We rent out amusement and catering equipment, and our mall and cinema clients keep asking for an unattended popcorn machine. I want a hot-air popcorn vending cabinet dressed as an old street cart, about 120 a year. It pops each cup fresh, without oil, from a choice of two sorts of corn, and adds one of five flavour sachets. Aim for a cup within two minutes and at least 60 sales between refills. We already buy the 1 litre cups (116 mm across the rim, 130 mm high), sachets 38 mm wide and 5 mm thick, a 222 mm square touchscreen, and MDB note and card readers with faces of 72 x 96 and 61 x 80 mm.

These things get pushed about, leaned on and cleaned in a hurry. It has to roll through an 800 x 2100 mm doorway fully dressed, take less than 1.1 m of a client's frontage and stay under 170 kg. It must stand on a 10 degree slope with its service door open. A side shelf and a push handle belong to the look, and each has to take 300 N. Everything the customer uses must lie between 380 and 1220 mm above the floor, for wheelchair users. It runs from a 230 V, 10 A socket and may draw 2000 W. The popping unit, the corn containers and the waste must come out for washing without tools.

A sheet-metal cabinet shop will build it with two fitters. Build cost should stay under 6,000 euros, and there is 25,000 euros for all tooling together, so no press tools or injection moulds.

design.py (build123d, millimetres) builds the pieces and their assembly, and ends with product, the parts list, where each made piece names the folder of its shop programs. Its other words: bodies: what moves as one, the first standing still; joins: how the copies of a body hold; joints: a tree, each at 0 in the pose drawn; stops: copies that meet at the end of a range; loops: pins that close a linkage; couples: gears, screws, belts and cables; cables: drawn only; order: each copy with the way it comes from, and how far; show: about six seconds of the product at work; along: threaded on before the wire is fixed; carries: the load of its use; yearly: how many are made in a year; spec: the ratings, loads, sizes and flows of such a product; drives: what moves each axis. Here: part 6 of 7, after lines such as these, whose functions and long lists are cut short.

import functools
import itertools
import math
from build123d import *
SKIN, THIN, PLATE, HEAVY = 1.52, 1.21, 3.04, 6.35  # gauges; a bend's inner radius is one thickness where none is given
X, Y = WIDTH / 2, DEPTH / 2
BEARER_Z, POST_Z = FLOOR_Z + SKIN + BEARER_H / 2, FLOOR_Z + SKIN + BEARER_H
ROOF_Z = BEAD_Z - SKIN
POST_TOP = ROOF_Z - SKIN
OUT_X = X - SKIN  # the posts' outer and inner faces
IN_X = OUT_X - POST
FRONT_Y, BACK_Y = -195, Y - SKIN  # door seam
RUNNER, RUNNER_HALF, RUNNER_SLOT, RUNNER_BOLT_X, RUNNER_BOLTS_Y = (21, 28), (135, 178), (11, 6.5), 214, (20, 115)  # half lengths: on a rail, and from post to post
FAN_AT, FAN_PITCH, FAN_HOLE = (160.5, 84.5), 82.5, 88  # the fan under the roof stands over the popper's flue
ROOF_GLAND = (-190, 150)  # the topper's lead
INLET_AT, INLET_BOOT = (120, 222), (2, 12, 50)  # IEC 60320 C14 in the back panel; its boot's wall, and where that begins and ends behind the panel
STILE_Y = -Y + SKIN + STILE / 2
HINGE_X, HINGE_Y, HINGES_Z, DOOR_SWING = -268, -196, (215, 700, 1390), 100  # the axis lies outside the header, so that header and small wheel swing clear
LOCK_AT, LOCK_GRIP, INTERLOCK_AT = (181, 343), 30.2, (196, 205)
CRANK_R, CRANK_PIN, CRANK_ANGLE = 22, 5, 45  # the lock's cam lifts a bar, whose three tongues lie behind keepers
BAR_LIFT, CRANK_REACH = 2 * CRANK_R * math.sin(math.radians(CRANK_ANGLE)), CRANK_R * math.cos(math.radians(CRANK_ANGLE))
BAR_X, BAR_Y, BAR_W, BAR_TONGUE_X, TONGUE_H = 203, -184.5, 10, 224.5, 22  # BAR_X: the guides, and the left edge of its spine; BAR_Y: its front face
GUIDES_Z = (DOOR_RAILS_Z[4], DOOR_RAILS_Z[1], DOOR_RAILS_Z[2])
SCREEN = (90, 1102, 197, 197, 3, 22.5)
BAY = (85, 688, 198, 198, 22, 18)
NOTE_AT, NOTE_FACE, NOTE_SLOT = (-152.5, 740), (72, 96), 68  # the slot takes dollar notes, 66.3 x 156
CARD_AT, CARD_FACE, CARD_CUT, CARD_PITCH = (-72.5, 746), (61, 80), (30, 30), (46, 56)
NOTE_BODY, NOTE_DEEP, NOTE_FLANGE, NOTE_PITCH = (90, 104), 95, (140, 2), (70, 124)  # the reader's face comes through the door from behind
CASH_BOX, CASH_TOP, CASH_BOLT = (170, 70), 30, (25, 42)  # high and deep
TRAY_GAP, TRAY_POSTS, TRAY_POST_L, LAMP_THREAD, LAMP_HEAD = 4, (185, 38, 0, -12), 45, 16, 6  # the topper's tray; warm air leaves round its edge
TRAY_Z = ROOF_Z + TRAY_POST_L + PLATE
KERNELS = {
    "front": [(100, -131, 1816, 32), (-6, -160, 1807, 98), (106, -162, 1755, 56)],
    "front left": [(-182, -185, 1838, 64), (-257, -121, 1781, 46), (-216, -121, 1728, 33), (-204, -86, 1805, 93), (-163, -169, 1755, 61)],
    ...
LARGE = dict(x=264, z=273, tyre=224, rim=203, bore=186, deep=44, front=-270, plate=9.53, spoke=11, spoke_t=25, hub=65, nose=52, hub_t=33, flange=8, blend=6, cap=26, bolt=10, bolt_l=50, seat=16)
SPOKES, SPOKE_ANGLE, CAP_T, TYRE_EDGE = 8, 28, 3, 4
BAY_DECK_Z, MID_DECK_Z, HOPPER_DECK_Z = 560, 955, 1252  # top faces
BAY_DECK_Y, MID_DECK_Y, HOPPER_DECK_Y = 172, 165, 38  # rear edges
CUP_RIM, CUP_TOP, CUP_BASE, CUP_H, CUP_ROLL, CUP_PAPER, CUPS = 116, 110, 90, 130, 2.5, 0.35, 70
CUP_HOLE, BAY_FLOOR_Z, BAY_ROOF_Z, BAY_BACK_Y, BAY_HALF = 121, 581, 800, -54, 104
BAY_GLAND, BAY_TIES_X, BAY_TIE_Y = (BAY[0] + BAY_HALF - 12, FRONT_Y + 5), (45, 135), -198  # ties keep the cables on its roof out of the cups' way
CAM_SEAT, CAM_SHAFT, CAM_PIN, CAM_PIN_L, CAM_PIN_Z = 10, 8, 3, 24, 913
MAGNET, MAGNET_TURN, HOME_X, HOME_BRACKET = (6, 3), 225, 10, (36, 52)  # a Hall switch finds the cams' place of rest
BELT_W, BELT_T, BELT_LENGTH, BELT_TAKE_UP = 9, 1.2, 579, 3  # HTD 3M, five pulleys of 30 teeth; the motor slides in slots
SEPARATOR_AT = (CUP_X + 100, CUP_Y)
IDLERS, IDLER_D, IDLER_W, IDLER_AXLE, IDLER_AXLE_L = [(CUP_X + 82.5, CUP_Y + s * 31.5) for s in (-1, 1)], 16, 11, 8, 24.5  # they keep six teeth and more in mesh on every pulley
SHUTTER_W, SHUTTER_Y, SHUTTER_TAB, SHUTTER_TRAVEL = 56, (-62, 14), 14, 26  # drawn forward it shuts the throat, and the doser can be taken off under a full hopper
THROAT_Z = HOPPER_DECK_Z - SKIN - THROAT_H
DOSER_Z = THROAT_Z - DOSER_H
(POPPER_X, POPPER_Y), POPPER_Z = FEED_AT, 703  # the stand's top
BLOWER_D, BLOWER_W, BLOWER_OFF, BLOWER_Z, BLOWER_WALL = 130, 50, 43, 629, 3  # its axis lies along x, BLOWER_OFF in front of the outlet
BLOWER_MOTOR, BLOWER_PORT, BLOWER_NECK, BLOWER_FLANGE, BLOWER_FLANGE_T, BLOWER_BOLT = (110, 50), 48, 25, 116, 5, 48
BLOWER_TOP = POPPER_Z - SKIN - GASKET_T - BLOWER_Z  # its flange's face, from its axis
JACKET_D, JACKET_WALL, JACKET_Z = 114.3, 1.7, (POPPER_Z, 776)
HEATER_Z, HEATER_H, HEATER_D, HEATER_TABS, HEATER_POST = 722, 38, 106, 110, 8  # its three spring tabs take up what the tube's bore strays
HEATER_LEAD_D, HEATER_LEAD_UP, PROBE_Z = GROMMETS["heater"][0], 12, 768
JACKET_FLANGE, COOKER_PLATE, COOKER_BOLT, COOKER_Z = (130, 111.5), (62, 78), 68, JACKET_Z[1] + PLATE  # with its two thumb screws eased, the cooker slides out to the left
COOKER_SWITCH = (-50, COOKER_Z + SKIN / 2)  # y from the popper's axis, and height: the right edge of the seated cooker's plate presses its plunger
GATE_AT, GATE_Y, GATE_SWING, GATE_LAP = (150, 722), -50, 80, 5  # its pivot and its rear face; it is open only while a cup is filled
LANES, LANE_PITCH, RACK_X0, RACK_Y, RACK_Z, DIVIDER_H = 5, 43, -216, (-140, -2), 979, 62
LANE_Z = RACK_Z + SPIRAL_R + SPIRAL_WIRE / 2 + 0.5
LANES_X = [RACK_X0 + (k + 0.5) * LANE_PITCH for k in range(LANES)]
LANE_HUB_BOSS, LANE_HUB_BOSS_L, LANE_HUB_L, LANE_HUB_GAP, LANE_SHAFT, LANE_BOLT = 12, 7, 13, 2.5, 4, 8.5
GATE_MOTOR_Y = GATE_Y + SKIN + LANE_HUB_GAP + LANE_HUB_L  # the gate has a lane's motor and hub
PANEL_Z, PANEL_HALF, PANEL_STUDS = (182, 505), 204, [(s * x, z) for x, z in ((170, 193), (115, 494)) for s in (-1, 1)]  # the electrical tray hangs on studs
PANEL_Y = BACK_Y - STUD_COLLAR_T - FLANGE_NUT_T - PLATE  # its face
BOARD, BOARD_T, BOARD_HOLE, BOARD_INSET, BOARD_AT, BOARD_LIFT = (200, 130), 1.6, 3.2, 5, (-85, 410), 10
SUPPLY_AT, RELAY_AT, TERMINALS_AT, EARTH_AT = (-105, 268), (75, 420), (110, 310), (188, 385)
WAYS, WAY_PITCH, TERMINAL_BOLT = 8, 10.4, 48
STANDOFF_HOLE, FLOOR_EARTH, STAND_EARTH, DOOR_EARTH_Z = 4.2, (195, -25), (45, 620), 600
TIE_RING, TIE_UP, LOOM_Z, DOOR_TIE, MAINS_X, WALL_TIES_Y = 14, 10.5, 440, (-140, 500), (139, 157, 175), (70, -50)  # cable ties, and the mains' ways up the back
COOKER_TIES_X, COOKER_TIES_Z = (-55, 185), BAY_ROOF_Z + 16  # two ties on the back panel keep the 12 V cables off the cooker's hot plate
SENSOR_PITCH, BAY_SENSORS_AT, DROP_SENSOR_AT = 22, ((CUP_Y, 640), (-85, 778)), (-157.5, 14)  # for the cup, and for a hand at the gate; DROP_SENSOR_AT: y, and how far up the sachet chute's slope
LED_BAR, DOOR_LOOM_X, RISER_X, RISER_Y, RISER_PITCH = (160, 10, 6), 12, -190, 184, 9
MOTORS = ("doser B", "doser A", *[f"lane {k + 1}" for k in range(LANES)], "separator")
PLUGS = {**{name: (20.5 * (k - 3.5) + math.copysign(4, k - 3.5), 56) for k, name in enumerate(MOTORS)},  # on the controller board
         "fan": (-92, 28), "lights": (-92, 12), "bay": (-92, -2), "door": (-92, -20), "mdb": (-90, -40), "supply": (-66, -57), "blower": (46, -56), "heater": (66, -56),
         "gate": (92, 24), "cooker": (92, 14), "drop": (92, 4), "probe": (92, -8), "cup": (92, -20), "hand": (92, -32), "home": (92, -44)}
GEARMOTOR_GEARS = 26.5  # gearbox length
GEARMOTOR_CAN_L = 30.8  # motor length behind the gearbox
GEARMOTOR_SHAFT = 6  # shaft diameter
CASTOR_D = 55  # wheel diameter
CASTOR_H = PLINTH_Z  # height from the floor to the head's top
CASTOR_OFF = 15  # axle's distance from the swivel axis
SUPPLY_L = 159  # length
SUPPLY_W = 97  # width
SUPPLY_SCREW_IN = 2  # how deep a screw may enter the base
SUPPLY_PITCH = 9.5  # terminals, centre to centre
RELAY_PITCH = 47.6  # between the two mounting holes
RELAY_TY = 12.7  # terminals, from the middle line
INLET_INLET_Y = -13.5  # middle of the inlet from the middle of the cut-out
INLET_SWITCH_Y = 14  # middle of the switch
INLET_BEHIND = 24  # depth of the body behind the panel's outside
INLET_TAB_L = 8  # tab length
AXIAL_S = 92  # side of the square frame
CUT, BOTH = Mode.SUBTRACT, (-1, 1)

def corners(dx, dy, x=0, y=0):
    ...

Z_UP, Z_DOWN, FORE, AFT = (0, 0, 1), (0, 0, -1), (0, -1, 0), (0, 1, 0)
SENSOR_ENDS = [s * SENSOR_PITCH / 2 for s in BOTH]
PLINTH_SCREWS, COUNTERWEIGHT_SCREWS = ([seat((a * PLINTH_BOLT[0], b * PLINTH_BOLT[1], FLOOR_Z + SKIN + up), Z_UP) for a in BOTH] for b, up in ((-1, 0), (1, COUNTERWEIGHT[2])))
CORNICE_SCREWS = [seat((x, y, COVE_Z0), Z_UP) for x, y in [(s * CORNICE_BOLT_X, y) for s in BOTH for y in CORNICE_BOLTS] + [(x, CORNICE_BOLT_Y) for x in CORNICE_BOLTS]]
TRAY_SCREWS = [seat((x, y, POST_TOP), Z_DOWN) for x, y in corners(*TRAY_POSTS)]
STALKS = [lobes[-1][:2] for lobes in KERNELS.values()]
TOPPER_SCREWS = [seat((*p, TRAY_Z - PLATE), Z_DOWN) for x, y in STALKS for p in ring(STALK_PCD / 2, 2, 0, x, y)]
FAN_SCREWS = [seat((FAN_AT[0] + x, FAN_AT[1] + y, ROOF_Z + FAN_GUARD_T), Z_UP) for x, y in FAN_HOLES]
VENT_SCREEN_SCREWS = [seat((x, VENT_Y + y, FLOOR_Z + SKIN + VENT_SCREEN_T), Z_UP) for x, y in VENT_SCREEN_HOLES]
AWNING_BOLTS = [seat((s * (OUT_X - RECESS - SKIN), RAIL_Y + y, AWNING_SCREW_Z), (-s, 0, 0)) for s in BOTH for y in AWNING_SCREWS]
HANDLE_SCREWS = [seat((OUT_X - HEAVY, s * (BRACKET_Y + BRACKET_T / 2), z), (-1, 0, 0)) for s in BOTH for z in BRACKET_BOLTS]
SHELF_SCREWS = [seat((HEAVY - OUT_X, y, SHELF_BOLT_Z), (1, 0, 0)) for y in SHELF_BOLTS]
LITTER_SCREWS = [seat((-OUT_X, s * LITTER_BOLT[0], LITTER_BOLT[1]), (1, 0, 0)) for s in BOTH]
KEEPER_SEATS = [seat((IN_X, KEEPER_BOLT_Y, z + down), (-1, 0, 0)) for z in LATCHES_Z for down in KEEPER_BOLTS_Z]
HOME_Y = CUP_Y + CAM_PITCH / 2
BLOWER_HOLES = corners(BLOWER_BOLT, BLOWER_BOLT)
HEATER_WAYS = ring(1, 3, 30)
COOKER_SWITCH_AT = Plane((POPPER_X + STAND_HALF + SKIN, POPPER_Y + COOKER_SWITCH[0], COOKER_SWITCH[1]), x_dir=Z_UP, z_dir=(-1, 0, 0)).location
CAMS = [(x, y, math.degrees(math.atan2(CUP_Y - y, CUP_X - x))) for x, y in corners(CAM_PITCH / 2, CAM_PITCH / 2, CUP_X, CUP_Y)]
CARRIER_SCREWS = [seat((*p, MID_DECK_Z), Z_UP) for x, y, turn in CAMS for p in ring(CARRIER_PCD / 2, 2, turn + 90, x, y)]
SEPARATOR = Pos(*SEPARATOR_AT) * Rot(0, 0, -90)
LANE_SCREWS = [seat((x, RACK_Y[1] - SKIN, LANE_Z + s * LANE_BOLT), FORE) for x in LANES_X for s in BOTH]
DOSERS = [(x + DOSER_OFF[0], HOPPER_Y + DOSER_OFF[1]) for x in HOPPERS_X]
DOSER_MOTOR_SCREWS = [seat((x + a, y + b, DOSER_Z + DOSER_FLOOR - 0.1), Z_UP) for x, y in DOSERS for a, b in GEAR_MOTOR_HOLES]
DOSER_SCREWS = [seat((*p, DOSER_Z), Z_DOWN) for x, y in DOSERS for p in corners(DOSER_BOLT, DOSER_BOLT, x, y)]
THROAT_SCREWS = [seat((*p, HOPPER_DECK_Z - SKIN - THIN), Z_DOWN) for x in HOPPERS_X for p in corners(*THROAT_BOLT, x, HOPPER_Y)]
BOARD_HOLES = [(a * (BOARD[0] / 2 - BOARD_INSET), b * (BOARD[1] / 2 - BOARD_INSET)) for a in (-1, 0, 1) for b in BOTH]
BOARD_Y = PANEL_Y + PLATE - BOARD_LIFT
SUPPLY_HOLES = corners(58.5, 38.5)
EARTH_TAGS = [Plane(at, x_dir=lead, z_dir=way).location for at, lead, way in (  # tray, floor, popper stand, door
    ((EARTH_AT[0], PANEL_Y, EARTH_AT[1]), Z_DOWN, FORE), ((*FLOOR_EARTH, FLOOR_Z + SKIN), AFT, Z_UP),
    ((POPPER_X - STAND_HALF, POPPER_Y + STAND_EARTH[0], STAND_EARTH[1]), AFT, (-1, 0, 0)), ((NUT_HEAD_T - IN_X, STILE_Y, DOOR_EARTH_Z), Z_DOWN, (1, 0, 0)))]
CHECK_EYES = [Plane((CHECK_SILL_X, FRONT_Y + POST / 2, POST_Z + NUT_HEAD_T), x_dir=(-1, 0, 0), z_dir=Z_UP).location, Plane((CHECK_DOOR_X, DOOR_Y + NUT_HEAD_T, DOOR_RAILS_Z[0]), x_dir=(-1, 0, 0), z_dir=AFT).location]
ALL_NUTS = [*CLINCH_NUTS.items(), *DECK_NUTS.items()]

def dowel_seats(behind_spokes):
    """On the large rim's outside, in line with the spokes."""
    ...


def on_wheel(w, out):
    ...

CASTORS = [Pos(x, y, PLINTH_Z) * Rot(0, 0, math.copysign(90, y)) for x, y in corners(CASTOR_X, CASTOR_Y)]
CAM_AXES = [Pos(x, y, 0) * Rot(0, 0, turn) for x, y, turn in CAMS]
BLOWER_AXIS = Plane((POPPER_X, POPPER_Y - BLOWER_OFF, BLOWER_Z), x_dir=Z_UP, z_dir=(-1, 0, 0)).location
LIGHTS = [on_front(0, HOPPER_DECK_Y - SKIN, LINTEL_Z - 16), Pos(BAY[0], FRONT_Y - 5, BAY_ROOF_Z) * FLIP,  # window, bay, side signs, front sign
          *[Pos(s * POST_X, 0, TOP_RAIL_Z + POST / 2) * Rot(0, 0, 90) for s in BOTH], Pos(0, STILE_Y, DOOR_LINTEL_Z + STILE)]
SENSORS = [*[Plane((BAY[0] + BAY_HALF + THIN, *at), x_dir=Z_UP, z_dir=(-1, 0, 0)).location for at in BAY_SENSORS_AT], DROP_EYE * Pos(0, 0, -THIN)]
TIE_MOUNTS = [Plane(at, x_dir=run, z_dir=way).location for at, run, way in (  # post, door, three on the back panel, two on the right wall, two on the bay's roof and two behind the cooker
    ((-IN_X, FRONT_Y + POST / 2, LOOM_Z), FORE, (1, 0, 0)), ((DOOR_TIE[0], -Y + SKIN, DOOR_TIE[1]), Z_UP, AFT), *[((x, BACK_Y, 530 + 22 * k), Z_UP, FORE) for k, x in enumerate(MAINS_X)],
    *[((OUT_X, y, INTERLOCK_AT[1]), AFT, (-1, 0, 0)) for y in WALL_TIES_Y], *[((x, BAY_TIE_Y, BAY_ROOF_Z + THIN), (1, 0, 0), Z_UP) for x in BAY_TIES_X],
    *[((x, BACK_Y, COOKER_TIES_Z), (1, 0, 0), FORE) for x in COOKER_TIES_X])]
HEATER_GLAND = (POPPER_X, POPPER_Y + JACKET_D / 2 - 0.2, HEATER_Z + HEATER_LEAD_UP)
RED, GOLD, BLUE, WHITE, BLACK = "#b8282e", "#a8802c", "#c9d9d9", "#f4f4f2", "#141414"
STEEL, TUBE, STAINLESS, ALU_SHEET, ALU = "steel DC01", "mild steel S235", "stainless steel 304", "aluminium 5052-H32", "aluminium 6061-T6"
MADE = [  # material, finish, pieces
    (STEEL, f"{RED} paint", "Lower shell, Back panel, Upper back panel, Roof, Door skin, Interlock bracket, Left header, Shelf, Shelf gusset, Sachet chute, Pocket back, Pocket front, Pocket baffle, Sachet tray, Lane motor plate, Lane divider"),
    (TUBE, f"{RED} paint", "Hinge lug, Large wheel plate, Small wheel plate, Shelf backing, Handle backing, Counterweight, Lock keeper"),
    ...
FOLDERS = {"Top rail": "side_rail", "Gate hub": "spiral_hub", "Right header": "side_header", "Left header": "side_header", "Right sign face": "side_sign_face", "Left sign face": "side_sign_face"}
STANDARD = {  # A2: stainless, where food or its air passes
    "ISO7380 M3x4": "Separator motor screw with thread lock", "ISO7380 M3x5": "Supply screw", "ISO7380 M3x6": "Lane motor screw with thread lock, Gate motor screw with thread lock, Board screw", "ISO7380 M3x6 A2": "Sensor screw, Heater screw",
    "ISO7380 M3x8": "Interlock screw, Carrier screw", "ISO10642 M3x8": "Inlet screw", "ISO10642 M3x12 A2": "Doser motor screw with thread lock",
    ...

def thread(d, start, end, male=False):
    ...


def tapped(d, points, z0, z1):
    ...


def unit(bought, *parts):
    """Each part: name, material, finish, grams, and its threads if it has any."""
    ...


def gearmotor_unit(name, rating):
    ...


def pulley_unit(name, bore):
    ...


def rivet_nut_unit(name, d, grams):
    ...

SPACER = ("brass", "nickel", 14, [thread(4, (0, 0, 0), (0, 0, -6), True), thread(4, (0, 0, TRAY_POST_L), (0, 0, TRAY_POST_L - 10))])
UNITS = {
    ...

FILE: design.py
    **unit("note reader with stacker, MDB, 12 V 10 W", ("Note reader", "pc", "black plastic", 620, tapped(4, [(s * CASH_BOLT[0], CASH_BOLT[1]) for s in BOTH], -NOTE_DEEP, 8 - NOTE_DEEP)),
           ("Note reader hood", "pc", "light grey plastic", 22)),
    **unit("lockable cash box for 300 notes", ("Cash box", "steel", "black paint", 540)),
    **unit("card reader, MDB, 12 V 4 W", ("Card reader", "pc", "#c8b420 plastic", 160, tapped(4, corners(CARD_PITCH[0] / 2, CARD_PITCH[1] / 2), 0, 6)), ("Card reader display", "glass", "black plastic", 6)),
    **unit("hexagon spacer M4 x 45, male and female", ("Tray spacer", *SPACER)),
    **unit("hexagon spacer M4 x 45, male and female", ("Guard spacer", *SPACER)),
    **unit("screw-in LED lamp 12 V 3 W, M16 x 1", ("Topper lamp", "aluminium and pc", "white plastic", 24, [thread(LAMP_THREAD, (0, 0, 0), (0, 0, 8), True)])),
    **unit("self-adhesive LED bar 12 V 2.5 W", ("LED bar", "aluminium and pc", "white plastic", 16)),
    **unit("rubber grommet for a 14 mm hole, 14 x 10, 1.5 mm panel", ("Roof grommet", "rubber", "black rubber", 1.06)),
    **unit("rubber grommet for an 8 mm hole, 8 x 5, 1 mm panel", ("Bay grommet", "rubber", "black rubber", 0.48)),
    **unit("silicone grommet for a 10 mm hole, 10 x 7, 1.5 mm panel, 230 C", ("Heater grommet", "silicone", "#b5533c rubber", 0.7)),
    **unit("axial fan 92 x 92 x 38, brushless motor 12 V 12 W, 190 m3/h, 200 Pa, 85 C, speed signal", ("Cabinet fan", "pbt, glass-filled", "black plastic", 110), ("Cabinet fan rotor", "pbt, glass-filled", "dark grey plastic", 70)),
    **unit("knurled thumb screw DIN 464 M4 x 16", ("Bin thumb screw", "steel", "zinc steel", 7, [thread(4, (0, 0, 0), (0, 0, -16), True)])),
    **unit("knurled thumb screw DIN 653 M4 x 8", *[(name, STAINLESS, "stainless steel", 6, [thread(4, (0, 0, 0), (0, 0, -8), True)]) for name in ("Hatch screw", "Cooker screw", "Hood lid screw", "Filter screw")]),
    **rivet_nut_unit("Kernel rivet nut", 4, 1.38), **rivet_nut_unit("Bin rivet nut", 4, 1.38), **rivet_nut_unit("Door rivet nut", 4, 1.38), **rivet_nut_unit("Sill rivet nut", 4, 1.38),
    **rivet_nut_unit("Guide rivet nut", 5, 1.96), **rivet_nut_unit("Keeper rivet nut", 5, 1.96),
    **unit(f"slotted spring pin ISO 8752 {CAM_PIN} x {CAM_PIN_L}, heavy duty, 6.32 kN", ("Cam pin", "spring steel", "oiled spring steel", 0.8)),
    **unit("swaged eye M4 of a coated 2 mm wire rope", ("Check rope eye", "stainless steel", "stainless steel", 3)),
    **unit("self-adhesive mount 19 x 19 with cable tie", ("Cable tie mount", "pa6", "white plastic", 1.5)),
    **unit("gastronorm pan GN 1/4, 200 deep, 5.5 litres", ("Waste bin", STAINLESS, "stainless steel", 780)),
    **unit("diffuse optical sensor 12 V, open collector", ("Optical sensor", "pbt", "black plastic", 12, tapped(3, [(d, 0) for d in SENSOR_ENDS], 0, -7))),
    **unit("Hall switch 12 V, open collector", ("Home switch", "pbt", "black plastic", 12, tapped(3, [(d, 0) for d in SENSOR_ENDS], 0, -7))),
    **unit("high-temperature snap switch, one pole, 12 V, long steel plunger, 200 C", ("Cooker switch", "steel and ceramic", "white plastic", 20, tapped(3, [(d, 0) for d in SENSOR_ENDS], 0, -7))),
    **unit("neodymium magnet 6 x 3, nickel plated", ("Home magnet", "neodymium", "nickel", 0.6)),
    **unit("bypass blower, brushless motor 230 V 560 W, 42 l/s at 3 kPa, PWM speed input and speed signal, thermal protector",
           ("Blower", "aluminium", "aluminium", 1870, [thread(4, (BLOWER_TOP, BLOWER_OFF + a, b), (BLOWER_TOP - BLOWER_FLANGE_T, BLOWER_OFF + a, b)) for a, b in BLOWER_HOLES]), ("Blower rotor", "aluminium and steel", "aluminium", 80)),
    **unit("washable air filter 76 x 90, rubber neck 48, with clip", ("Air filter", "foam and rubber", "dark grey rubber", 70)),
    **unit("air heater 230 V 1500 W with thermostat and thermal fuse, earthed ring on three spring tabs", ("Heater", "steel, mica and nichrome", "grey steel", 190,
           tapped(4, [(0, 0)], -HEATER_POST, 0) + tapped(4, [(0, 0)], HEATER_H, HEATER_H - HEATER_POST) + [thread(3, (a * HEATER_TABS / 2, b * HEATER_TABS / 2, HEATER_H - 8), (a * (HEATER_TABS / 2 - 6), b * (HEATER_TABS / 2 - 6), HEATER_H - 8)) for a, b in HEATER_WAYS])),
    **unit("smooth belt idler 16 x 11 on ball bearings, with its stand-off, bore 5", ("Idler axle", "steel", "zinc steel", 12), ("Idler", "aluminium", "aluminium", 6)),
    **unit("NTC temperature probe 100k, 300 C, M3", ("Temperature probe", "stainless steel", "stainless steel", 2, [thread(3, (0, 0, 0), (0, 0, -6), True)])),
    **unit("flanged sintered bush 8 x 12 x 8, flange 16 x 2", ("Bush", "sintered bronze", "bronze", 4.5)),
    **pulley_unit("Cam pulley", CAM_SHAFT), **pulley_unit("Motor pulley", GEARMOTOR_SHAFT),
    **unit(f"timing belt HTD 3M, 9 wide, endless, {BELT_LENGTH} long", ("Belt", "rubber", "black rubber", 13)),
    **gearmotor_unit("Separator motor", "35 rpm, 0.7 N m"), **gearmotor_unit("Doser motor", "20 rpm, 1.5 N m"),
    **{name: piece for axis in ("Lane", "Gate") for name, piece in unit("gear motor 25 mm, 12 V, 22 rpm, 0.5 N m, encoder",
       (f"{axis} motor", "steel", "zinc steel", 100, tapped(3, [(0, s * LANE_BOLT) for s in BOTH], 0, -5)), (f"{axis} motor shaft", "steel", "steel", 2)).items()},
    **unit("enclosed power supply 12 V 150 W, 12.5 A, 159 x 97 x 30", ("Power supply", "aluminium", "aluminium", 480, tapped(3, SUPPLY_HOLES, 0, SUPPLY_SCREW_IN)), ("Power supply cover", "pc", "clear", 2)),
    **unit("solid state relay 25 A, 24 to 380 V AC, control 3 to 32 V DC", ("Relay base", "aluminium", "aluminium", 20.5), ("Relay body", "white plastic, potted", "white plastic", 75),
           ("Relay terminals", "brass, nickel plated", "nickel", 7.6)),
    **unit("clip-on finger guard for a solid state relay", ("Relay cover", "pc", "clear", 9)),
    **unit("covered terminal block, 8 brass ways bridged 2, 2 and 4, 250 V 20 A", ("Terminal block", "pa6", "black plastic", 70)),
    **unit("ring terminal M4, 2.5 mm2", ("Earth terminal", "tinned copper", "tin", 1.2)),
}
STOCK = {  # the sachets are left out, and the corn is drawn only above the deck, though it fills the funnels too
    **unit(f"{CUPS - 1} paper cups, 1 litre", ("Cup stack", "card", f"{RED} paint", 900)), **unit("paper cup, 1 litre", ("Cup", "card", f"{RED} paint", 13)),
    **unit("popped corn", ("Popcorn", "corn", "#f3e7c4 paint", 40)), **unit("butterfly popping corn", ("Butterfly corn", "corn", "#b8772c paint", 1100)),
    **unit("mushroom popping corn", ("Mushroom corn", "corn", "#b8772c paint", 1300)),
}
PIECES = {name: {"folder": FOLDERS.get(name, name.lower().replace(" ", "_")), "material": material, "finish": finish} for material, finish, names in MADE for name in names.split(", ")}
PIECES |= {name: {"bought": size, **({"material": STAINLESS, "finish": "stainless steel"} if "A2" in size else {})} for size, names in STANDARD.items() for name in names.split(", ")} | UNITS | {name: {**piece, "prop": True} for name, piece in STOCK.items()}
for name in ("Large rim", "Small rim"):
    PIECES[name]["inside"] = f"{RED} paint"
PIECES["Feed flap"]["flexible"] = True


# ---------------------------------------------------------------- Joins
def copies(name, last, first=1):
    return [f"{name}-{k}" for k in range(first, last + 1)]


def one(names):
    """First copies."""
    return [name if name[-1].isdigit() else f"{name}-1" for name in names.split(", ")] if isinstance(names, str) else names


def join(how, a, others):
    return [[one(a)[0], b, how] for b in one(others)]


def pairs(how, a, b):
    return [[p, q, how] for p, q in zip(a, b)]


FRONT_POSTS, REAR_POSTS = one("Front post, Lock post"), copies("Rear post", 2)
JOINS = [  # glue: silicone on acrylic and aluminium, wood glue in the wheels; LED bars, bumpers and tie mounts are self-adhesive
    *join("weld", "Base plate", one("Plinth") + copies("Castor nut", 4)),
    *[j for sheet, (name, _, places) in ALL_NUTS for j in join("press", sheet, copies(name, len(places)))],
    *pairs("crimp", one("Door rail-5, Door rail-2, Door rail-3"), copies("Guide rivet nut", 3)), *pairs("crimp", one("Door stile-1, Door rail-1"), copies("Door rivet nut", 2)),
    *join("weld", "Shelf backing", "Front post-1, Rear post-1"), *join("weld", "Handle backing", "Lock post, Rear post-2, Side rail-4"), *join("weld", "Shelf", copies("Shelf gusset", 2)),
    *pairs("glue", one("Front post-1, Door skin, Back panel, Back panel, Back panel, Lower shell, Lower shell, Bay roof, Bay roof, Back panel, Back panel"), copies("Cable tie mount", len(TIE_MOUNTS))),
    *pairs("weld", copies("Side rail", 4), copies("Deck runner", 4)), *pairs("weld", 2 * copies("Hopper runner", 2), FRONT_POSTS + REAR_POSTS),
    *pairs("weld", copies("Weld stud", 8), 4 * ["Back panel-1"] + 4 * ["Door skin-1"]), *join("crimp", "Front sill", "Sill rivet nut"), *join("crimp", "Lock post", copies("Keeper rivet nut", len(KEEPER_SEATS))),
    *join("weld", "Front sill", FRONT_POSTS + one("Lower shell")), *[j for k in (1, 2) for j in join("weld", f"Rear foot-{k}", f"Rear post-{k}, Lower shell, Back panel")],
    *join("clamp", "Relay cover", "Relay body"), *join("press", "Inlet boot", "Mains inlet"), *join("clamp", "Air filter", "Blower"), *join("snap", "Bay grommet", "Bay roof"), *join("snap", "Heater grommet", "Air jacket"),
    *join("weld", "Lower shell", FRONT_POSTS + REAR_POSTS + one("Back panel")), *pairs("weld", copies("Hinge lug", 4), 2 * ["Lower shell-1"] + 2 * ["Door skin-1"]),
    *join("weld", "Back panel", REAR_POSTS), *join("weld", "Upper back panel", REAR_POSTS + one("Back panel")), *join("weld", "Roof", FRONT_POSTS + REAR_POSTS),
    *[j for posts in (FRONT_POSTS, REAR_POSTS) for k, post in enumerate(posts, 1) for j in join("weld", post, f"Side rail-{k}, Side rail-{k + 2}, Top rail-{k}, Side panel-{k}")],
    *join("weld", "Front post-1", "Upper hinge lug-1"), *join("weld", "Lock post", "Interlock bracket"), *join("glue", "Lock post", copies("Door bumper", 2)),
    *[j for k in (1, 2) for j in join("weld", f"Door stile-{k}", copies("Door rail", 5) + one("Door skin, Front panel"))],
    *join("weld", "Door skin", "Large wheel plate, Small wheel plate"), *join("weld", "Door stile-1", "Upper hinge lug-2"), *join("weld", "Front header", copies("Door stile", 2)),
    *join("glue", "Front panel", "Window bezel, Window pane, Screen bezel"), *join("glue", "Door skin", "Bay bezel, Port bezel, Front border"),
    *[j for name in ("Window", "Screen", "Bay", "Port") for j in join("glue", f"{name} bezel", f"{name} inlay")],
    *join("glue", "Front header", "Sign rim, Sign face"), *join("glue", "Sign face", "Sign band"), *join("glue", "Card reader", "Card reader display"),
    *[j for w in ("Large", "Small") for j in join("glue", f"{w} rim", f"{w} spokes, {w} tyre") + join("glue", f"{w} hub", f"{w} hub cap")],
    *join("glue", "Left header", "Side sign rim-1, Left sign face"), *join("glue", "Right header", "Side sign rim-2, Right sign face"),
    *join("glue", "Cornice bead", copies("Long cove", 2) + copies("Short cove", 2)),
    *pairs("glue", copies("Long cove", 2) + copies("Short cove", 2), copies("Long crown", 2) + copies("Short crown", 2)),
    *pairs("glue", copies("LED bar", 5), one("Hopper deck, Bay roof, Top rail-1, Top rail-2, Door rail-3")), *join("snap", "Roof grommet", "Roof"),
    *join("glue", "Lower shell", "Right border, Left border"), *join("weld", "Shelf", "Shelf valance"), *join("glue", "Shelf", "Slot rim"), *join("crimp", "Litter bin", copies("Bin rivet nut", 2)),
    *[j for k, name in enumerate(KERNELS, 1) for j in join("crimp", f"{name.capitalize()} kernel", copies("Kernel rivet nut", 2 * k, 2 * k - 1))],
    *[j for k in (1, 2) for j in join("weld", f"Shutter frame-{k}", f"Hopper funnel-{k}, Doser cover-{k}")], *join("glue", "Large spokes", copies("Spoke dowel", SPOKES)), *join("glue", "Large rim", copies("Spoke dowel", SPOKES)),
    *join("weld", "Mid deck", "Deck rib, Canopy, Flue, Home bracket"), *join("weld", "Canopy", "Vent box"), *join("press", "Feed sleeve", "Feed tube"), *join("glue", "Scroll cam-2", "Home magnet"), *join("glue", "Feed cap", "Feed flap"),
    *join("weld", "Husk pipe", "Bay deck, Gate bracket"), *join("weld", "Gate", "Gate hub"), *join("weld", "Bay floor", "Cup seat"), *join("weld", "Air jacket", "Popper stand, Jacket flange"), *join("weld", "Popper stand", "Cooker switch bracket"),
    *join("weld", "Bay deck", "Waste pipe"), *join("weld", "Bay liner", "Bay roof, Bay apron"), *join("rests", "Bay floor", "Bay deck"),
    *join("weld", "Bin lid", "Waste pipe, Husk pipe"), *join("rests", "Waste bin", "Bin lid"),
    *join("weld", "Chamber", "Cooker plate, Popcorn chute"), *[j for wall in ("Hood side", "Hood screen") for j in join("weld", wall, "Hood, Popcorn chute")],
    *pairs("press", copies("Bush", 8), 2 * copies("Bush carrier", 4)), *pairs("press", copies("Cam pin", 4), copies("Cam shaft", 4)),
    *join("weld", "Sachet tray", copies("Lane divider", LANES + 1) + one("Lane motor plate, Pocket back")), *join("weld", "Sachet chute", "Pocket back, Pocket front"),
    *join("weld", "Pocket baffle", "Sachet chute, Pocket front"),
    *pairs("weld", copies("Spiral", LANES), copies("Spiral hub", LANES)), *join("weld", "Feed tube", "Kernel chute, Feed flange, Feed cap"),
    *pairs("rests", copies("Hopper", 2), copies("Hopper funnel", 2)), *join("glue", "Hopper lid", "Lid seal, Lid plug-1, Lid plug-2"), *join("rests", "Lid seal", copies("Hopper", 2)),
    *join("press", "Electrical tray", copies("Board standoff", len(BOARD_HOLES))),
    *join("rests", "Cup", "Cup seat"), *join("rests", "Popcorn", "Cup"), *join("rests", "Butterfly corn", "Hopper funnel-1"), *join("rests", "Mushroom corn", "Hopper funnel-2"),
]

# ---------------------------------------------------------------- Bodies, joints and drives
DOOR = [*one("Door skin, Front panel, Front header, Window pane, Front border, Sign rim, Sign face, Sign band, Touchscreen, Note reader, Note reader hood, Cash box, Card reader, "
             "Card reader display, Lock barrel, Lock nut, Hinge lug-3, Hinge lug-4, Upper hinge lug-2, LED bar-5, Earth terminal-4, Door earth screw, Check rope eye-2, "
             "Door check screw with thread lock, Cable tie mount-2"),
        *copies("Door stile", 2), *copies("Door rail", 5), *copies("Door rivet nut", 2), *copies("Front panel nut", 4), *copies("Screen screw with locking patch", 4), *copies("Reader screw", 4), *copies("Cash box screw", 2),
        *copies("Weld stud", 8, 5), *copies("Note reader nut", 4), *copies("Spoke dowel", SPOKES), *[c for name in ("Guide rivet nut", "Bar guide", "Guide washer", "Guide screw with thread lock") for c in copies(name, 3)],
        *[f"{name} {layer}-1" for name in ("Window", "Screen", "Bay", "Port") for layer in ("bezel", "inlay")],
        *[f"{w} {part}-1" for w in ("Large", "Small") for part in ("wheel plate", "spokes", "rim", "tyre", "hub", "wheel bolt with thread lock", "hub cap")]]
BODIES = {"cabinet": ["Lower shell-1"], "door": DOOR, "lock cam": ["Lock plug-1"], "lock bar": ["Lock bar-1"], "shutter A": ["Shutter-1"], "shutter B": ["Shutter-2"],
          "gate leaf": one("Gate motor shaft, Gate hub, Gate, Gate set screw with thread lock")}
JOINTS = [{"name": "door", "type": "hinge", "on": "cabinet", "moves": "door", "at": [HINGE_X, HINGE_Y, HINGES_Z[1]], "axis": Z_DOWN, "range": [0, DOOR_SWING], "after": {"lock": 90}, "holds_by": "hand"},
          {"name": "lock", "type": "hinge", "on": "door", "moves": "lock cam", "at": [LOCK_AT[0], -Y, LOCK_AT[1]], "axis": FORE, "range": [0, 2 * CRANK_ANGLE], "holds_by": ["Lock plug-1", "Lock barrel-1"]},
          {"name": "bar", "type": "slide", "on": "door", "moves": "lock bar", "at": [BAR_X, BAR_Y, GUIDES_Z[1]], "axis": Z_UP, "range": [0, BAR_LIFT]},
          {"name": "gate", "type": "hinge", "on": "cabinet", "moves": "gate leaf", "at": [GATE_AT[0], GATE_MOTOR_Y, GATE_AT[1]], "axis": FORE, "range": [0, GATE_SWING]},
          *[{"name": f"shut {name}", "type": "slide", "on": "cabinet", "moves": f"shutter {name}", "at": [*at, THROAT_Z + PLATE], "axis": FORE, "range": [0, SHUTTER_TRAVEL], "comes_out": True} for name, at in zip("AB", DOSERS)]]
DRIVES = [{"joint": "gate", "by": one("Gate motor, Gate motor shaft"), "rated": 0.5, "peak": 0.5, "speed": 6 * 22}]


def rotor(name, parts, at, axis, drive=None, on="cabinet"):
    """A body that turns without end. drive: the motor's two parts, rated and peak N m, and rpm."""
    BODIES[f"{name} rotor"] = one(parts)
    JOINTS.append({"name": name, "type": "hinge", "on": on, "moves": f"{name} rotor", "at": list(at), "axis": list(axis)})
    if drive:
        DRIVES.append({"joint": name, "by": one(drive[0]), "rated": drive[1], "peak": drive[2], "speed": 6 * drive[3]})


for k, (name, at) in enumerate(zip(("doser A", "doser B"), DOSERS), 1):
    rotor(name, f"Doser motor shaft-{k}, Doser hub-{k}, Doser wheel-{k}", (*at, DOSER_Z), Z_UP, (f"Doser motor-{k}, Doser motor shaft-{k}", 1.5, 2.5, 20))
rotor("blower", "Blower rotor", BLOWER_AXIS.position, (1, 0, 0), ("Blower, Blower rotor", 0.22, 0.4, 18000))
rotor("separator", "Separator motor shaft, Motor pulley, Motor pulley screws", (*SEPARATOR_AT, MID_DECK_Z), Z_UP, ("Separator motor, Separator motor shaft", 0.7, 2, 35))
for k, (x, y, _) in enumerate(CAMS, 1):
    rotor(f"cam {k}", f"Cam shaft-{k}, Scroll cam-{k}, Cam pin-{k}, Cam pulley-{k}, Cam pulley screws-{k}", (x, y, MID_DECK_Z), Z_UP)
BODIES["cam 2 rotor"].append("Home magnet-1")
for k, at in enumerate(IDLERS, 1):
    rotor(f"idler {k}", f"Idler-{k}", (*at, MID_DECK_Z), Z_UP)
for k, x in enumerate(LANES_X, 1):
    rotor(f"lane {k}", f"Lane motor shaft-{k}, Spiral hub-{k}, Spiral-{k}, Spiral set screw with thread lock-{k}", (x, RACK_Y[1], LANE_Z), AFT, (f"Lane motor-{k}, Lane motor shaft-{k}", 0.5, 1, 22))
rotor("fan", "Cabinet fan rotor", (*FAN_AT, POST_TOP), Z_DOWN, ("Cabinet fan, Cabinet fan rotor", 0.015, 0.03, 4800))
for k, place in enumerate(CASTORS, 1):
    rotor(f"swivel {k}", f"Castor fork-{k}", place.position, Z_UP)
    rotor(f"castor {k}", f"Castor wheel-{k}", (place * Pos(CASTOR_OFF, 0, CASTOR_D / 2 - CASTOR_H)).position, (1, 0, 0), on=f"swivel {k} rotor")


# ---------------------------------------------------------------- Cables
def cable(d, colour, *points, door_from=99):
    """Straight runs between the points, with round bends; from point door_from on it is tied to the door."""
    at, through = [Vector(p) for p in points], []
    for k, (a, b) in enumerate(zip(at, at[1:])):
        way, bend = (b - a).normalized(), min(4 * d, 0.48 * (b - a).length)
        for n, p in ((k, a + way * bend * (k > 0)), (k + 1, b - way * bend * (k < len(at) - 2))):
            through.append(["door" if n >= door_from else "cabinet", [round(v, 1) for v in p], [round(v, 3) for v in way]])
    return {"d": d, "finish": colour if " " in colour else f"{colour} rubber", "through": through}


def from_plug(name):
    x, z = BOARD_AT[0] + PLUGS[name][0], BOARD_AT[1] + PLUGS[name][1]
    return [(x, BOARD_Y - BOARD_T - 2, z), (x, RISER_Y, z)]


def riser(name, x, y, z):
    """From a plug of the board up behind the bay deck to the height z."""
    start = from_plug(name)
    return [*start, (start[1][0], RISER_Y, PANEL_Z[1] - 15), (x, y, BAY_DECK_Z - 18), (x, y, z)]


def motor_riser(name, z):
    return riser(name, RISER_X + RISER_PITCH * MOTORS.index(name), LOOM_Y, z)


def over_hinge(a, b):
    """Along the left wall, through the tie on the post, in a hanging loop to the door, and up through its tie; a and b: the cable's place in the bundle."""
    x, y, z = TIE_UP - IN_X + a, -Y + SKIN + TIE_UP + b, LOOM_Z + b
    return [(x, 100, z), (x, -Y + 17, z), (x + 10, y, LOOM_Z - 100 - a), (DOOR_TIE[0] + a, y, LOOM_Z - 100 - a), (DOOR_TIE[0] + a, y, DOOR_TIE[1] + 35)]


def door_loom(name, a, b):
    start = from_plug(name)
    return [*start, (-214, RISER_Y, start[1][2]), (-219.5, 165, LOOM_Z + 2 * b), *over_hinge(a, b)]


def lead_of(tag, out=0):
    """At the mouth of a ring terminal or a rope's eye."""
    return tuple((tag * Pos(18 + out, 0, 2.2)).position)


def from_inlet(x, y, k):
    """From one of the inlet's tabs, out of the bottom of its boot; k: the core's place in the bundle."""
    tab, deep = Y - INLET_BEHIND - INLET_TAB_L + 1, Y - INLET_BOOT[2] + 8 + 2 * (1 if k else -1)
    return [(INLET_AT[0] + x, tab, INLET_AT[1] + y), (INLET_AT[0] + x, deep, INLET_AT[1] + y), (INLET_AT[0] + 1.6 * k, deep, INLET_AT[1] - 19), (INLET_AT[0] + 1.6 * k, deep, UNDER_GUARD)]


def along_wall(a, b):
    """Forward through the ties on the right wall."""
    return [(OUT_X - TIE_UP + 2 * a, y, INTERLOCK_AT[1] + 2 * b) for y in (WALL_TIES_Y[0] + 45, WALL_TIES_Y[1] - 25)]


def round_the_right(name, x, a, b):
    """From a plug up the back at x, through the ties behind the cooker and forward along the right wall, which leaves the cooker's way out free; a and b: the cable's place in the bundle."""
    y, z = MAINS_Y + a, COOKER_TIES_Z + b
    return [*riser(name, x, y, z), (RUNNER_BOLT_X + a, y, z)]


def to_bay_sensor(k):
    y, z = BAY_SENSORS_AT[k]
    return [(240, 130, z), (240, y, z), (BAY[0] + BAY_HALF + THIN + 18, y, z)]


def over_the_bay(z):
    """Round the front of the cups' hole, through the ties on the bay's roof."""
    return [(RUNNER_BOLT_X, -130, z), *[(x, BAY_TIE_Y, z) for x in (BAY_TIES_X[1] + 25, BAY_TIES_X[0] - 25)], (-10, -170, z)]


def interlock_tab(pole, s, out=0):
    return INTERLOCK_AT[0] + 5 * pole, -Y + LOCK_GRIP + 20 + out, INTERLOCK_AT[1] + 10 * s


def up_the_back(k, x, z):
    """Through one of the back panel's ties, to the height z."""
    return [(MAINS_X[k] + x, MAINS_Y - 4, PANEL_Z[1] - 5), (MAINS_X[k] + x, MAINS_Y, PANEL_Z[1] + 15), (MAINS_X[k] + x, MAINS_Y, z)]


def way_of_block(k, s, out=4):
    """One of the terminal block's ways, from above (s = 1) or below."""
    return TERMINALS_AT[0] + (k - (WAYS - 1) / 2) * WAY_PITCH, PANEL_Y - 13, TERMINALS_AT[1] + s * out


def relay_screw(mains, s, out=0):
    return RELAY_AT[0] + (1 if mains else -1) * (RELAY_PITCH / 2 + 5 + out), PANEL_Y - 15.5, RELAY_AT[1] + s * RELAY_TY


def supply_screw(k, out=0):
    return SUPPLY_AT[0] + SUPPLY_L / 2 - 5 + out, PANEL_Y - 19, SUPPLY_AT[1] - SUPPLY_W / 2 + 3 + (k + 0.5) * SUPPLY_PITCH

def bar_end(k, s, out=0):
    return tuple((LIGHTS[k] * Pos(s * (LED_BAR[0] / 2 + out), 0, LED_BAR[2] / 2)).position)


LAMP_FOOT_Z, UNDER_GUARD = TRAY_Z - PLATE - LAMP_HEAD, PANEL_Z[0] + 5
LOOM_Y, MAINS_Y, DOOR_RUN_Y, LOFT_Z = RISER_Y + 10, BACK_Y - TIE_UP, STILE_Y + 1, ROOF_Z + 17
DOSER_PLUG_Z, LAMP_CHAIN = DOSER_Z - GEARMOTOR_GEARS - GEARMOTOR_CAN_L - 7, [STALKS[k] for k in (5, 4, 1, 0, 2, 3, 6)]
SEPARATOR_PLUG, DROP_PLUG = tuple((SEPARATOR * Pos(0, -18, MID_DECK_Z - SKIN - 66.8)).position), [tuple((SENSORS[2] * Pos(0, 0, -out)).position) for out in (55, 18)]
LIVE, NEUTRAL, EARTH = "brown", "blue", "#9ab52a"
BLOWER_PLUG, OVER_BAY = (POPPER_X + 50, POPPER_Y - BLOWER_OFF + BLOWER_MOTOR[0] / 2, BLOWER_Z), BAY_ROOF_Z + 12
# Supply rails and what hangs on them:
#   230 V 10 A, in double-insulated cores of 1.5 mm2: C14 inlet with two-pole switch and fuse, in its boot - two-pole door interlock - terminal block (ways 0 and 1 live, 2 and 3 neutral, 4 to 7 earth).
#     From there the relay switches the heater (6.5 A, behind its thermostat and thermal fuse); the blower has its own drive (0.4 A when popping, 2.6 A in the blast, with the heater off); the supply takes 0.8 A.
#     Earth goes from the inlet to the block, and from there to the cabinet's floor, the electrical tray, the supply, the heater's ring, the blower, the popper's stand and the door: one core to each clamp and crimp.
#     Stand, jacket, cooker, deck and bay are bare stainless, welded or screwed to each other.
#   12 V 12.5 A: power supply - controller board, with a resettable fuse for each socket (the four sensors share one). A bridge each for dosers A and B (2 A stalled; they back off a jammed kernel) and the gate (limited to 0.6 A, 20 N at its edge);
#     a MOSFET each for the separator (2 A stalled), lanes 1 to 5 (1.2 A stalled; one motor runs at a time), fan (1 A), lights (2.6 A), bay light and the relay's input, whose 12 V come through the cooker's switch.
#     The door socket takes 1.3 A and a serial link to the touchscreen; the MDB socket takes 1.2 A and the MDB current loop, with the board as master, to the note reader and on to the card reader.
#   5 V 0.3 A: the board's regulator, for the processor, the MDB loop, the nine encoders (in their motors' cables) and the temperature probe.
#   The blower's socket gives its PWM speed command and takes its speed signal. Other inputs: fan speed, cup, hand, sachet drop, the separator's home switch, the cooker's switch, the probe.
#     No corn is given without the cooker. The heater runs only while it is seated, blower and fan are seen to turn and no hand is at the gate. There is no stop button: the switch in the back, or opening the door, cuts every drive.
#   Mains cores are drawn one by one; each 12 V cable has all the cores of what it feeds.
CABLES = [
    *[cable(3, colour, *from_inlet(4 * pole, INLET_SWITCH_Y + 3.5, pole), (INLET_AT[0] + 30, 135 + 3 * pole, UNDER_GUARD), *along_wall(pole, -1), interlock_tab(pole, -1, 45), interlock_tab(pole, -1))
      for pole, colour in zip(BOTH, (LIVE, NEUTRAL))],
    *[cable(3, colour, interlock_tab(pole, 1), interlock_tab(pole, 1, 45), *along_wall(pole, 1)[::-1], (way_of_block(k, -1)[0], 125 + 6 * pole, UNDER_GUARD + 6),
            (*way_of_block(k, -1)[:2], UNDER_GUARD + 6), way_of_block(k, -1)) for pole, k, colour in ((-1, 0, LIVE), (1, 2, NEUTRAL))],
    cable(3, EARTH, *from_inlet(0, INLET_INLET_Y + 2, 0), (way_of_block(7, -1)[0], PANEL_Y - 30, UNDER_GUARD), way_of_block(7, -1, 45), way_of_block(7, -1)),
    *[cable(3, EARTH, way_of_block(k, -1), way_of_block(k, -1, 32), (x, PANEL_Y - 24, 262), (x, PANEL_Y - 24, UNDER_GUARD + 9), (x, 110, UNDER_GUARD + 9), *rest, door_from=door) for k, x, door, rest in (
        (5, 156, 99, [lead_of(EARTH_TAGS[1], 30), lead_of(EARTH_TAGS[1])]),
        (6, 164, 9, [(-205, 110, UNDER_GUARD + 9), (-212, 125, LOOM_Z - 4), *over_hinge(-2, -3.5), (-190, STILE_Y, 548), lead_of(EARTH_TAGS[3], 32), lead_of(EARTH_TAGS[3])]))],
    cable(3, EARTH, way_of_block(7, 1), way_of_block(7, 1, 28), (EARTH_AT[0] - 18, PANEL_Y - 8, 338), lead_of(EARTH_TAGS[0], 24), lead_of(EARTH_TAGS[0])),
    cable(3, EARTH, way_of_block(6, 1), way_of_block(6, 1, 50), (MAINS_X[2], PANEL_Y - 13, 420), *up_the_back(2, 0, STAND_EARTH[1]), (MAINS_X[2] - 15, MAINS_Y - 18, STAND_EARTH[1] - 15), (40, MAINS_Y - 16, STAND_EARTH[1] - 15),
          lead_of(EARTH_TAGS[2], 24), lead_of(EARTH_TAGS[2])),
    *[cable(3, colour, way_of_block(way, -1), way_of_block(way, -1, 24), (way_of_block(way, -1)[0] - 14, PANEL_Y - 26, 276 - 6 * k), (35 + 8 * k, PANEL_Y - 26, 276 - 6 * k), supply_screw(k, 42 + 6 * k), supply_screw(k))
      for k, (way, colour) in enumerate(((1, LIVE), (3, NEUTRAL), (4, EARTH)))],
    cable(5, "red", supply_screw(5), supply_screw(5, 25), (supply_screw(5, 25)[0], PANEL_Y - 19, 330), (from_plug("supply")[0][0], PANEL_Y - 16, 330), from_plug("supply")[0]),
    cable(3, LIVE, way_of_block(0, 1), way_of_block(0, 1, 45), (RELAY_AT[0] + 48, PANEL_Y - 26, 380), relay_screw(True, -1, 20), relay_screw(True, -1)),
    cable(3, "grey", *from_plug("heater"), (20, RISER_Y, from_plug("heater")[1][2]), relay_screw(False, -1, 22), relay_screw(False, -1)),
    *[cable(3, f"{colour} silicone", *start, *up_the_back(0, 3 * s, HEATER_GLAND[2] + up), (POPPER_X + 1.6 * s, MAINS_Y - 8, HEATER_GLAND[2] + up), (POPPER_X + 1.6 * s, POPPER_Y + HEATER_D / 2 - 3, HEATER_GLAND[2] + up))
      for s, up, colour, start in ((-1, -0.9, LIVE, [relay_screw(True, 1), relay_screw(True, 1, 32)]), (0, 1.8, NEUTRAL, [way_of_block(2, 1), way_of_block(2, 1, 40), (MAINS_X[0], PANEL_Y - 10, 395)]),
                                   (1, -0.9, EARTH, [way_of_block(4, 1), way_of_block(4, 1, 40), (MAINS_X[0] + 3, PANEL_Y - 14, 390)]))],
    *[cable(3, colour, way_of_block(way, 1), way_of_block(way, 1, 28), (MAINS_X[1] + 3 * s, PANEL_Y - 22, 385), *up_the_back(1, 3 * s, BLOWER_Z), (BLOWER_PLUG[0] + 4 * s, MAINS_Y - 40, BLOWER_Z), (BLOWER_PLUG[0] + 4 * s, *BLOWER_PLUG[1:]))
      for s, way, colour in ((-1, 1, LIVE), (0, 3, NEUTRAL), (1, 5, EARTH))],
    cable(3, "grey", *riser("blower", -40, LOOM_Y, BLOWER_Z + 20), (BLOWER_PLUG[0] - 16, LOOM_Y - 8, BLOWER_Z + 20), (BLOWER_PLUG[0] - 16, BLOWER_PLUG[1] + 30, BLOWER_Z), (BLOWER_PLUG[0] - 16, *BLOWER_PLUG[1:])),
    cable(4, "grey", *riser("gate", -30, LOOM_Y, GATE_AT[1] - 8), (GATE_AT[0] + 18, LOOM_Y - 6, GATE_AT[1] - 8), (GATE_AT[0] + 18, 75, GATE_AT[1]), (GATE_AT[0], 52, GATE_AT[1]), (GATE_AT[0], GATE_MOTOR_Y + 62, GATE_AT[1])),
    *[cable(4, "grey", *motor_riser(name, DOSER_PLUG_Z + 25), (left, 100, DOSER_PLUG_Z + 25), (left, -40, DOSER_PLUG_Z + 25), (left, y - ahead, DOSER_PLUG_Z), (x, y - ahead, DOSER_PLUG_Z), (x, y - 21, DOSER_PLUG_Z))
      for name, (x, y), left, ahead in zip(("doser A", "doser B"), DOSERS, (-198, -208), (45, 55))],
    *[cable(4, "grey", *motor_riser(f"lane {k}", LANE_Z), (x, 120, LANE_Z), (x, RACK_Y[1] + 62, LANE_Z)) for k, x in enumerate(LANES_X, 1)],
    cable(4, "grey", *round_the_right("separator", RISER_X + RISER_PITCH * MOTORS.index("separator"), -4, 2), (RUNNER_BOLT_X, -70, 830), (*SEPARATOR_PLUG[:2], 830), SEPARATOR_PLUG),
    cable(3, "black", *riser("cup", -100, LOOM_Y + 8, BAY_SENSORS_AT[0][1]), (RUNNER_BOLT_X, LOOM_Y - 4, BAY_SENSORS_AT[0][1]), *to_bay_sensor(0)),
    cable(3, "black", *round_the_right("hand", -94, 3.5, -2), (RUNNER_BOLT_X + 4, 160, 790), *to_bay_sensor(1)),
    cable(3, "white", *riser("probe", -12, LOOM_Y, PROBE_Z), (-12, 20, PROBE_Z), (POPPER_X, 20, PROBE_Z), (POPPER_X, POPPER_Y - JACKET_D / 2 - 5, PROBE_Z)),
    cable(3, "black", *riser("cooker", -21, LOOM_Y, COOKER_Z - 24), (RUNNER_BOLT_X, LOOM_Y, COOKER_Z - 24), (RUNNER_BOLT_X, POPPER_Y + COOKER_SWITCH[0], COOKER_SWITCH[1]), tuple((COOKER_SWITCH_AT * Pos(0, 0, -18)).position)),
    cable(3, "black", *round_the_right("drop", -88, 0, -4), *over_the_bay(OVER_BAY), *DROP_PLUG),
    cable(3, "black", *round_the_right("home", -82, 0, 0), *over_the_bay(OVER_BAY + 4), (HOME_X - 38, HOME_Y, CAM_PIN_Z - 30), (HOME_X - 38, HOME_Y, CAM_PIN_Z), (HOME_X - 18, HOME_Y, CAM_PIN_Z)),
    cable(3, "black", *riser("fan", -180, LOOM_Y + 8, POST_TOP - 30), (FAN_AT[0], LOOM_Y + 8, POST_TOP - 30), (FAN_AT[0], LOOM_Y - 20, POST_TOP - 2), (FAN_AT[0], FAN_AT[1] + AXIAL_S / 2, POST_TOP - 2)),
    cable(4, "red", *riser("lights", -190, LOOM_Y + 8, bar_end(2, 1)[2]), (-190, 125, bar_end(2, 1)[2]), bar_end(2, 1, 45), bar_end(2, 1)),
    cable(3, "red", bar_end(2, -1), bar_end(2, -1, 25), (-200, -105, 1470), (-130, HOPPER_DECK_Y - 5, 1470), bar_end(0, -1, 50), bar_end(0, -1)),
    cable(3, "red", bar_end(0, 1), bar_end(0, 1, 50), (130, HOPPER_DECK_Y - 8, 1470), (218, HOPPER_DECK_Y - 8, 1470), (218, 105, 1470), bar_end(3, 1, 25), bar_end(3, 1)),
    cable(3, "red", *round_the_right("bay", -76, 0, 4), (RUNNER_BOLT_X, -145, OVER_BAY + 8), (*BAY_GLAND, OVER_BAY + 8), (*BAY_GLAND, BAY_ROOF_Z - 12), bar_end(1, 1, 8), bar_end(1, 1)),
    cable(3, "red", bar_end(2, 1), bar_end(2, 1, 30), (*ROOF_GLAND, 1540), (*ROOF_GLAND, LOFT_Z), (*LAMP_CHAIN[0], LOFT_Z), (*LAMP_CHAIN[0], LAMP_FOOT_Z)),
    *[cable(3, "red", (*a, LAMP_FOOT_Z), (*a, LOFT_Z), (*b, LOFT_Z), (*b, LAMP_FOOT_Z)) for a, b in zip(LAMP_CHAIN, LAMP_CHAIN[1:])],
    cable(4, "grey", *door_loom("mdb", 3.5, 0), (-88, DOOR_RUN_Y, 580), (-88, DOOR_RUN_Y, 660), (-88, -170, NOTE_AT[1] - 15), (NOTE_AT[0] + NOTE_BODY[0] / 2, -170, NOTE_AT[1] - 15), door_from=7),
    cable(4, "grey", (NOTE_AT[0] + NOTE_BODY[0] / 2, -175, CARD_AT[1]), (CARD_AT[0], -175, CARD_AT[1]), (CARD_AT[0], -Y + 14, CARD_AT[1]), door_from=0),
    cable(5, "grey", *door_loom("door", -2.5, 2.5), (-80, DOOR_RUN_Y + 5, 575), (-45, DOOR_RUN_Y, 670), (-42, DOOR_RUN_Y, 800), (-30, -205, 850), (DOOR_LOOM_X, -190, 890), (DOOR_LOOM_X, -187, 965), (DOOR_LOOM_X, -191, 985),
          (DOOR_LOOM_X, -191, SCREEN[1] - SCREEN[3] / 2 + 0.5), door_from=7),
    cable(3, "red", (SCREEN[0] - SCREEN[2] / 2 + 0.5, -197, 1150), (-220, -198.5, 1150), (-220, -198.5, 1420), (-215, -191, 1438), (-205, -191, 1468), bar_end(4, -1, 60), bar_end(4, -1), door_from=0),
    cable(3, "grey", lead_of(CHECK_EYES[0]), lead_of(CHECK_EYES[0], 27), (-223, -168, POST_Z + 3), (-223, -190, POST_Z + 27), lead_of(CHECK_EYES[1], 52), lead_of(CHECK_EYES[1]), door_from=4),  # the check rope, 328 from eye to eye
]


# ---------------------------------------------------------------- Order of assembly
LEFT, RIGHT = (-1, 0, 0), (1, 0, 0)
OUT, OVER_BRACKET = [0, -450, 0], [0, 0, 140]


def put(names, way=None, travel=60, **more):
    return {"put": one(names) if not str(names).startswith("@") else [names], **({"from": list(way), "travel": travel} if way else {}), **more}


def group(name, steps, way=None, travel=60, **more):
    """Built aside, then put in as one."""
    return [{"group": name, "steps": steps}, put(f"@{name}", way, travel, **more)]


def screws(name, seats, first=1, travel=35, then=()):
    """Each goes in along its own axis; then: the rest of the way out of the cabinet."""
    ways = {}
    for k, place in enumerate(seats, first):
        ways.setdefault(tuple(round(v, 3) + 0 for v in Plane(place).z_dir), []).append(f"{name}-{k}")
    return [put(names, path=[[v * travel for v in way], *then]) if then else put(names, way, travel) for way, names in ways.items()]


def with_nuts(sheet, way=None, travel=60, then=(), **more):
    """The nuts are pressed into the flat blank, before it is folded; here they go in afterwards"""
    kinds = [kind for copy, kind in ALL_NUTS if copy == sheet]
    steps = [put(sheet), *[step for name, _, places in kinds for step in screws(name, places, travel=8, then=then)]]
    return group(f"{kinds[0][0]}s", steps, way, travel, **more) if way or more else steps


def wheel_steps(w):
    dowels = screws("Spoke dowel", [on_wheel(LARGE, 0) * place for place in dowel_seats(0)], travel=40) if w == "Large" else []
    return [*group(f"{w} wheel", [put(f"{w} rim"), put(f"{w} spokes", FORE), *dowels, put(f"{w} tyre", FORE)], FORE), put(f"{w} hub", FORE), put(f"{w} wheel bolt with thread lock", FORE), put(f"{w} hub cap", FORE)]


def kernel_steps(name, way):
    k = list(KERNELS).index(name) + 1
    return group(f"{name} kernel", [put(f"{name.capitalize()} kernel"), put(copies("Kernel rivet nut", 2 * k, 2 * k - 1), Z_DOWN)], way, 200)


def lane_steps(k):
    return [put(f"Lane motor-{k}, Lane motor shaft-{k}", AFT, 15), *screws("Lane motor screw with thread lock", LANE_SCREWS[2 * k - 2:2 * k], 2 * k - 1),
            *group(f"spiral {k}", [put(f"Spiral hub-{k}"), put(f"Spiral-{k}", FORE)], path=[[0, -12, 0], [0, 0, 120]]), put(f"Spiral set screw with thread lock-{k}", Z_UP)]


def cam_steps(k):
    across = list(Plane(CAM_AXES[k - 1]).y_dir)
    return [*group(f"carrier {k}", [put(f"Bush carrier-{k}"), put(f"Bush-{k}", Z_DOWN), put(f"Bush-{k + 4}", Z_UP)], Z_DOWN), *screws("Carrier screw", CARRIER_SCREWS[2 * k - 2:2 * k], 2 * k - 1),
            *group(f"cam {k}", [put(f"Cam shaft-{k}"), put(f"Scroll cam-{k}", Z_DOWN), put(f"Cam pin-{k}", across), *[put("Home magnet", LEFT)] * (k == 2)], Z_DOWN, 80), put(f"Cam pulley-{k}, Cam pulley screws-{k}", Z_UP)]


def doser_steps(k):
    return [*group(f"funnel {k}", [*with_nuts(f"Doser cover-{k}"), put(f"Shutter frame-{k}", Z_UP), put(f"Hopper funnel-{k}", Z_UP)], Z_DOWN), *screws("Funnel screw", THROAT_SCREWS[4 * k - 4:4 * k], 4 * k - 3)]


def doser_drive_steps(k):
    return [*group(f"doser {k}", [put(f"Doser housing-{k}"), put(f"Doser motor-{k}, Doser motor shaft-{k}", Z_DOWN), *screws("Doser motor screw with thread lock", DOSER_MOTOR_SCREWS[3 * k - 3:3 * k], 3 * k - 2),
                                  put(f"Doser hub-{k}", Z_UP), put(f"Doser wheel-{k}", Z_UP), put(f"Doser wiper-{k}", Z_UP)], Z_DOWN), *screws("Doser screw with thread lock", DOSER_SCREWS[4 * k - 4:4 * k], 4 * k - 3, 50)]


ORDER = [
    put("Base plate"), put(copies("Castor nut", 4), Z_UP), *with_nuts("Plinth-1", Z_UP), *[put(f"Castor head-{k}, Castor fork-{k}, Castor wheel-{k}", Z_DOWN, 20) for k in range(1, 5)],
    *group("cabinet", [
        *with_nuts("Lower shell-1"), put(one("Front sill") + copies("Rear foot", 2), Z_UP, 820), put(FRONT_POSTS + REAR_POSTS, Z_UP, 800), put("Side rail-1, Side rail-3, Top rail-1", RIGHT), put("Side rail-2, Side rail-4, Top rail-2", LEFT),
        put("Shelf backing", RIGHT), put("Handle backing", LEFT), put("Side panel-1", LEFT), put("Side panel-2", RIGHT), *with_nuts("Back panel-1", AFT), put(copies("Weld stud", 4), FORE),
        put("Upper back panel", AFT), *with_nuts("Roof-1", Z_UP),
        put("Interlock bracket", LEFT), put("Hinge lug-1, Hinge lug-2, Upper hinge lug-1", LEFT),
        put("Deck runner-1, Deck runner-3, Hopper runner-1", RIGHT), put("Deck runner-2, Deck runner-4, Hopper runner-2", LEFT)], Z_UP),
    put("Counterweight", path=[[0, 0, 8], [0, -60, 0], OVER_BRACKET, OUT]), *screws("Counterweight screw", COUNTERWEIGHT_SCREWS, travel=70, then=[OVER_BRACKET, OUT]), *screws("Plinth screw", PLINTH_SCREWS, travel=15, then=[[0, 40, 0], OVER_BRACKET, OUT]),
    put("Insect screen", path=[OVER_BRACKET, OUT]), *screws("Insect screen screw", VENT_SCREEN_SCREWS, travel=140, then=[OUT]), put("Sill rivet nut", Z_UP), *screws("Keeper rivet nut", KEEPER_SEATS),
    *[put(names, path=[OVER_BRACKET, OUT]) for names in ("Earth terminal-2, Check rope eye-1", "Earth screw-2, Floor check screw with thread lock")], put("Right border", RIGHT), put("Left border", LEFT),
    *group("handle", [put("Handle rod"), put("Handle rope", FORE, 340), put("Handle bracket-1", FORE), put("Handle bracket-2", AFT), put("Handle ball-1", FORE), put("Handle ball-2", AFT)], RIGHT),
    *screws("Handle screw", HANDLE_SCREWS, travel=50, then=[OUT]),
    *group("shelf", [*with_nuts("Shelf-1"), put(copies("Shelf gusset", 2), Z_DOWN), put("Shelf valance", LEFT, 260), put("Slot rim", Z_UP)], LEFT), *screws("Shelf screw", SHELF_SCREWS, travel=50, then=[OUT]),
    *group("litter bin", [put("Litter bin"), put(copies("Bin rivet nut", 2), RIGHT)], path=[[-20, 0, 0], [0, 0, -60], [-250, 0, 0]]), *screws("Bin thumb screw", LITTER_SCREWS, travel=50, then=[OUT]),
    put("Awning-1", LEFT), put("Awning rail-1", LEFT), put("Awning-2", RIGHT), put("Awning rail-2", RIGHT), *screws("Awning screw", AWNING_BOLTS, travel=50, then=[OUT]),
    put("Roof grommet", Z_UP), put("Cabinet fan, Cabinet fan rotor", Z_DOWN), put("Fan guard", Z_UP), *screws("Fan screw", FAN_SCREWS),
    *[put(f"Fan nut-{k}", path=[[0, 0, -8], [0, y, 0], [0, 0, -80], OUT]) for k, (_, y) in enumerate(corners(25, 25), 1)], put("LED bar-3, LED bar-4", Z_UP),
    put("Left header", LEFT), put("Right header", RIGHT), put("Rear header", AFT), put("Side sign rim-1", LEFT), put("Left sign face", LEFT), put("Side sign rim-2", RIGHT), put("Right sign face", RIGHT),
    put("Cornice bead", Z_UP), *screws("Cornice screw", CORNICE_SCREWS),
    *[put(copies(name, 2), Z_UP) for name in ("Long cove", "Short cove", "Long crown", "Short crown")],
    *group("topper", [
        *with_nuts("Topper tray-1"), *kernel_steps("top right", Z_UP), *kernel_steps("top left", (-1, 1, 0)), *kernel_steps("front", FORE), *kernel_steps("front left", (-1, -1, 0)),
        *kernel_steps("front right", (1, -1, 0)), *kernel_steps("rear left", (-1, 1, 0)), *kernel_steps("rear right", (1, 1, 0)),
        *screws("Topper screw", TOPPER_SCREWS), put(copies("Topper lamp", len(STALKS)), Z_DOWN, 100), put(copies("Tray spacer", 4), Z_DOWN)], Z_UP, 100),
    *screws("Tray screw", TRAY_SCREWS),
    put(copies("Tray backing nut", 4), FORE),
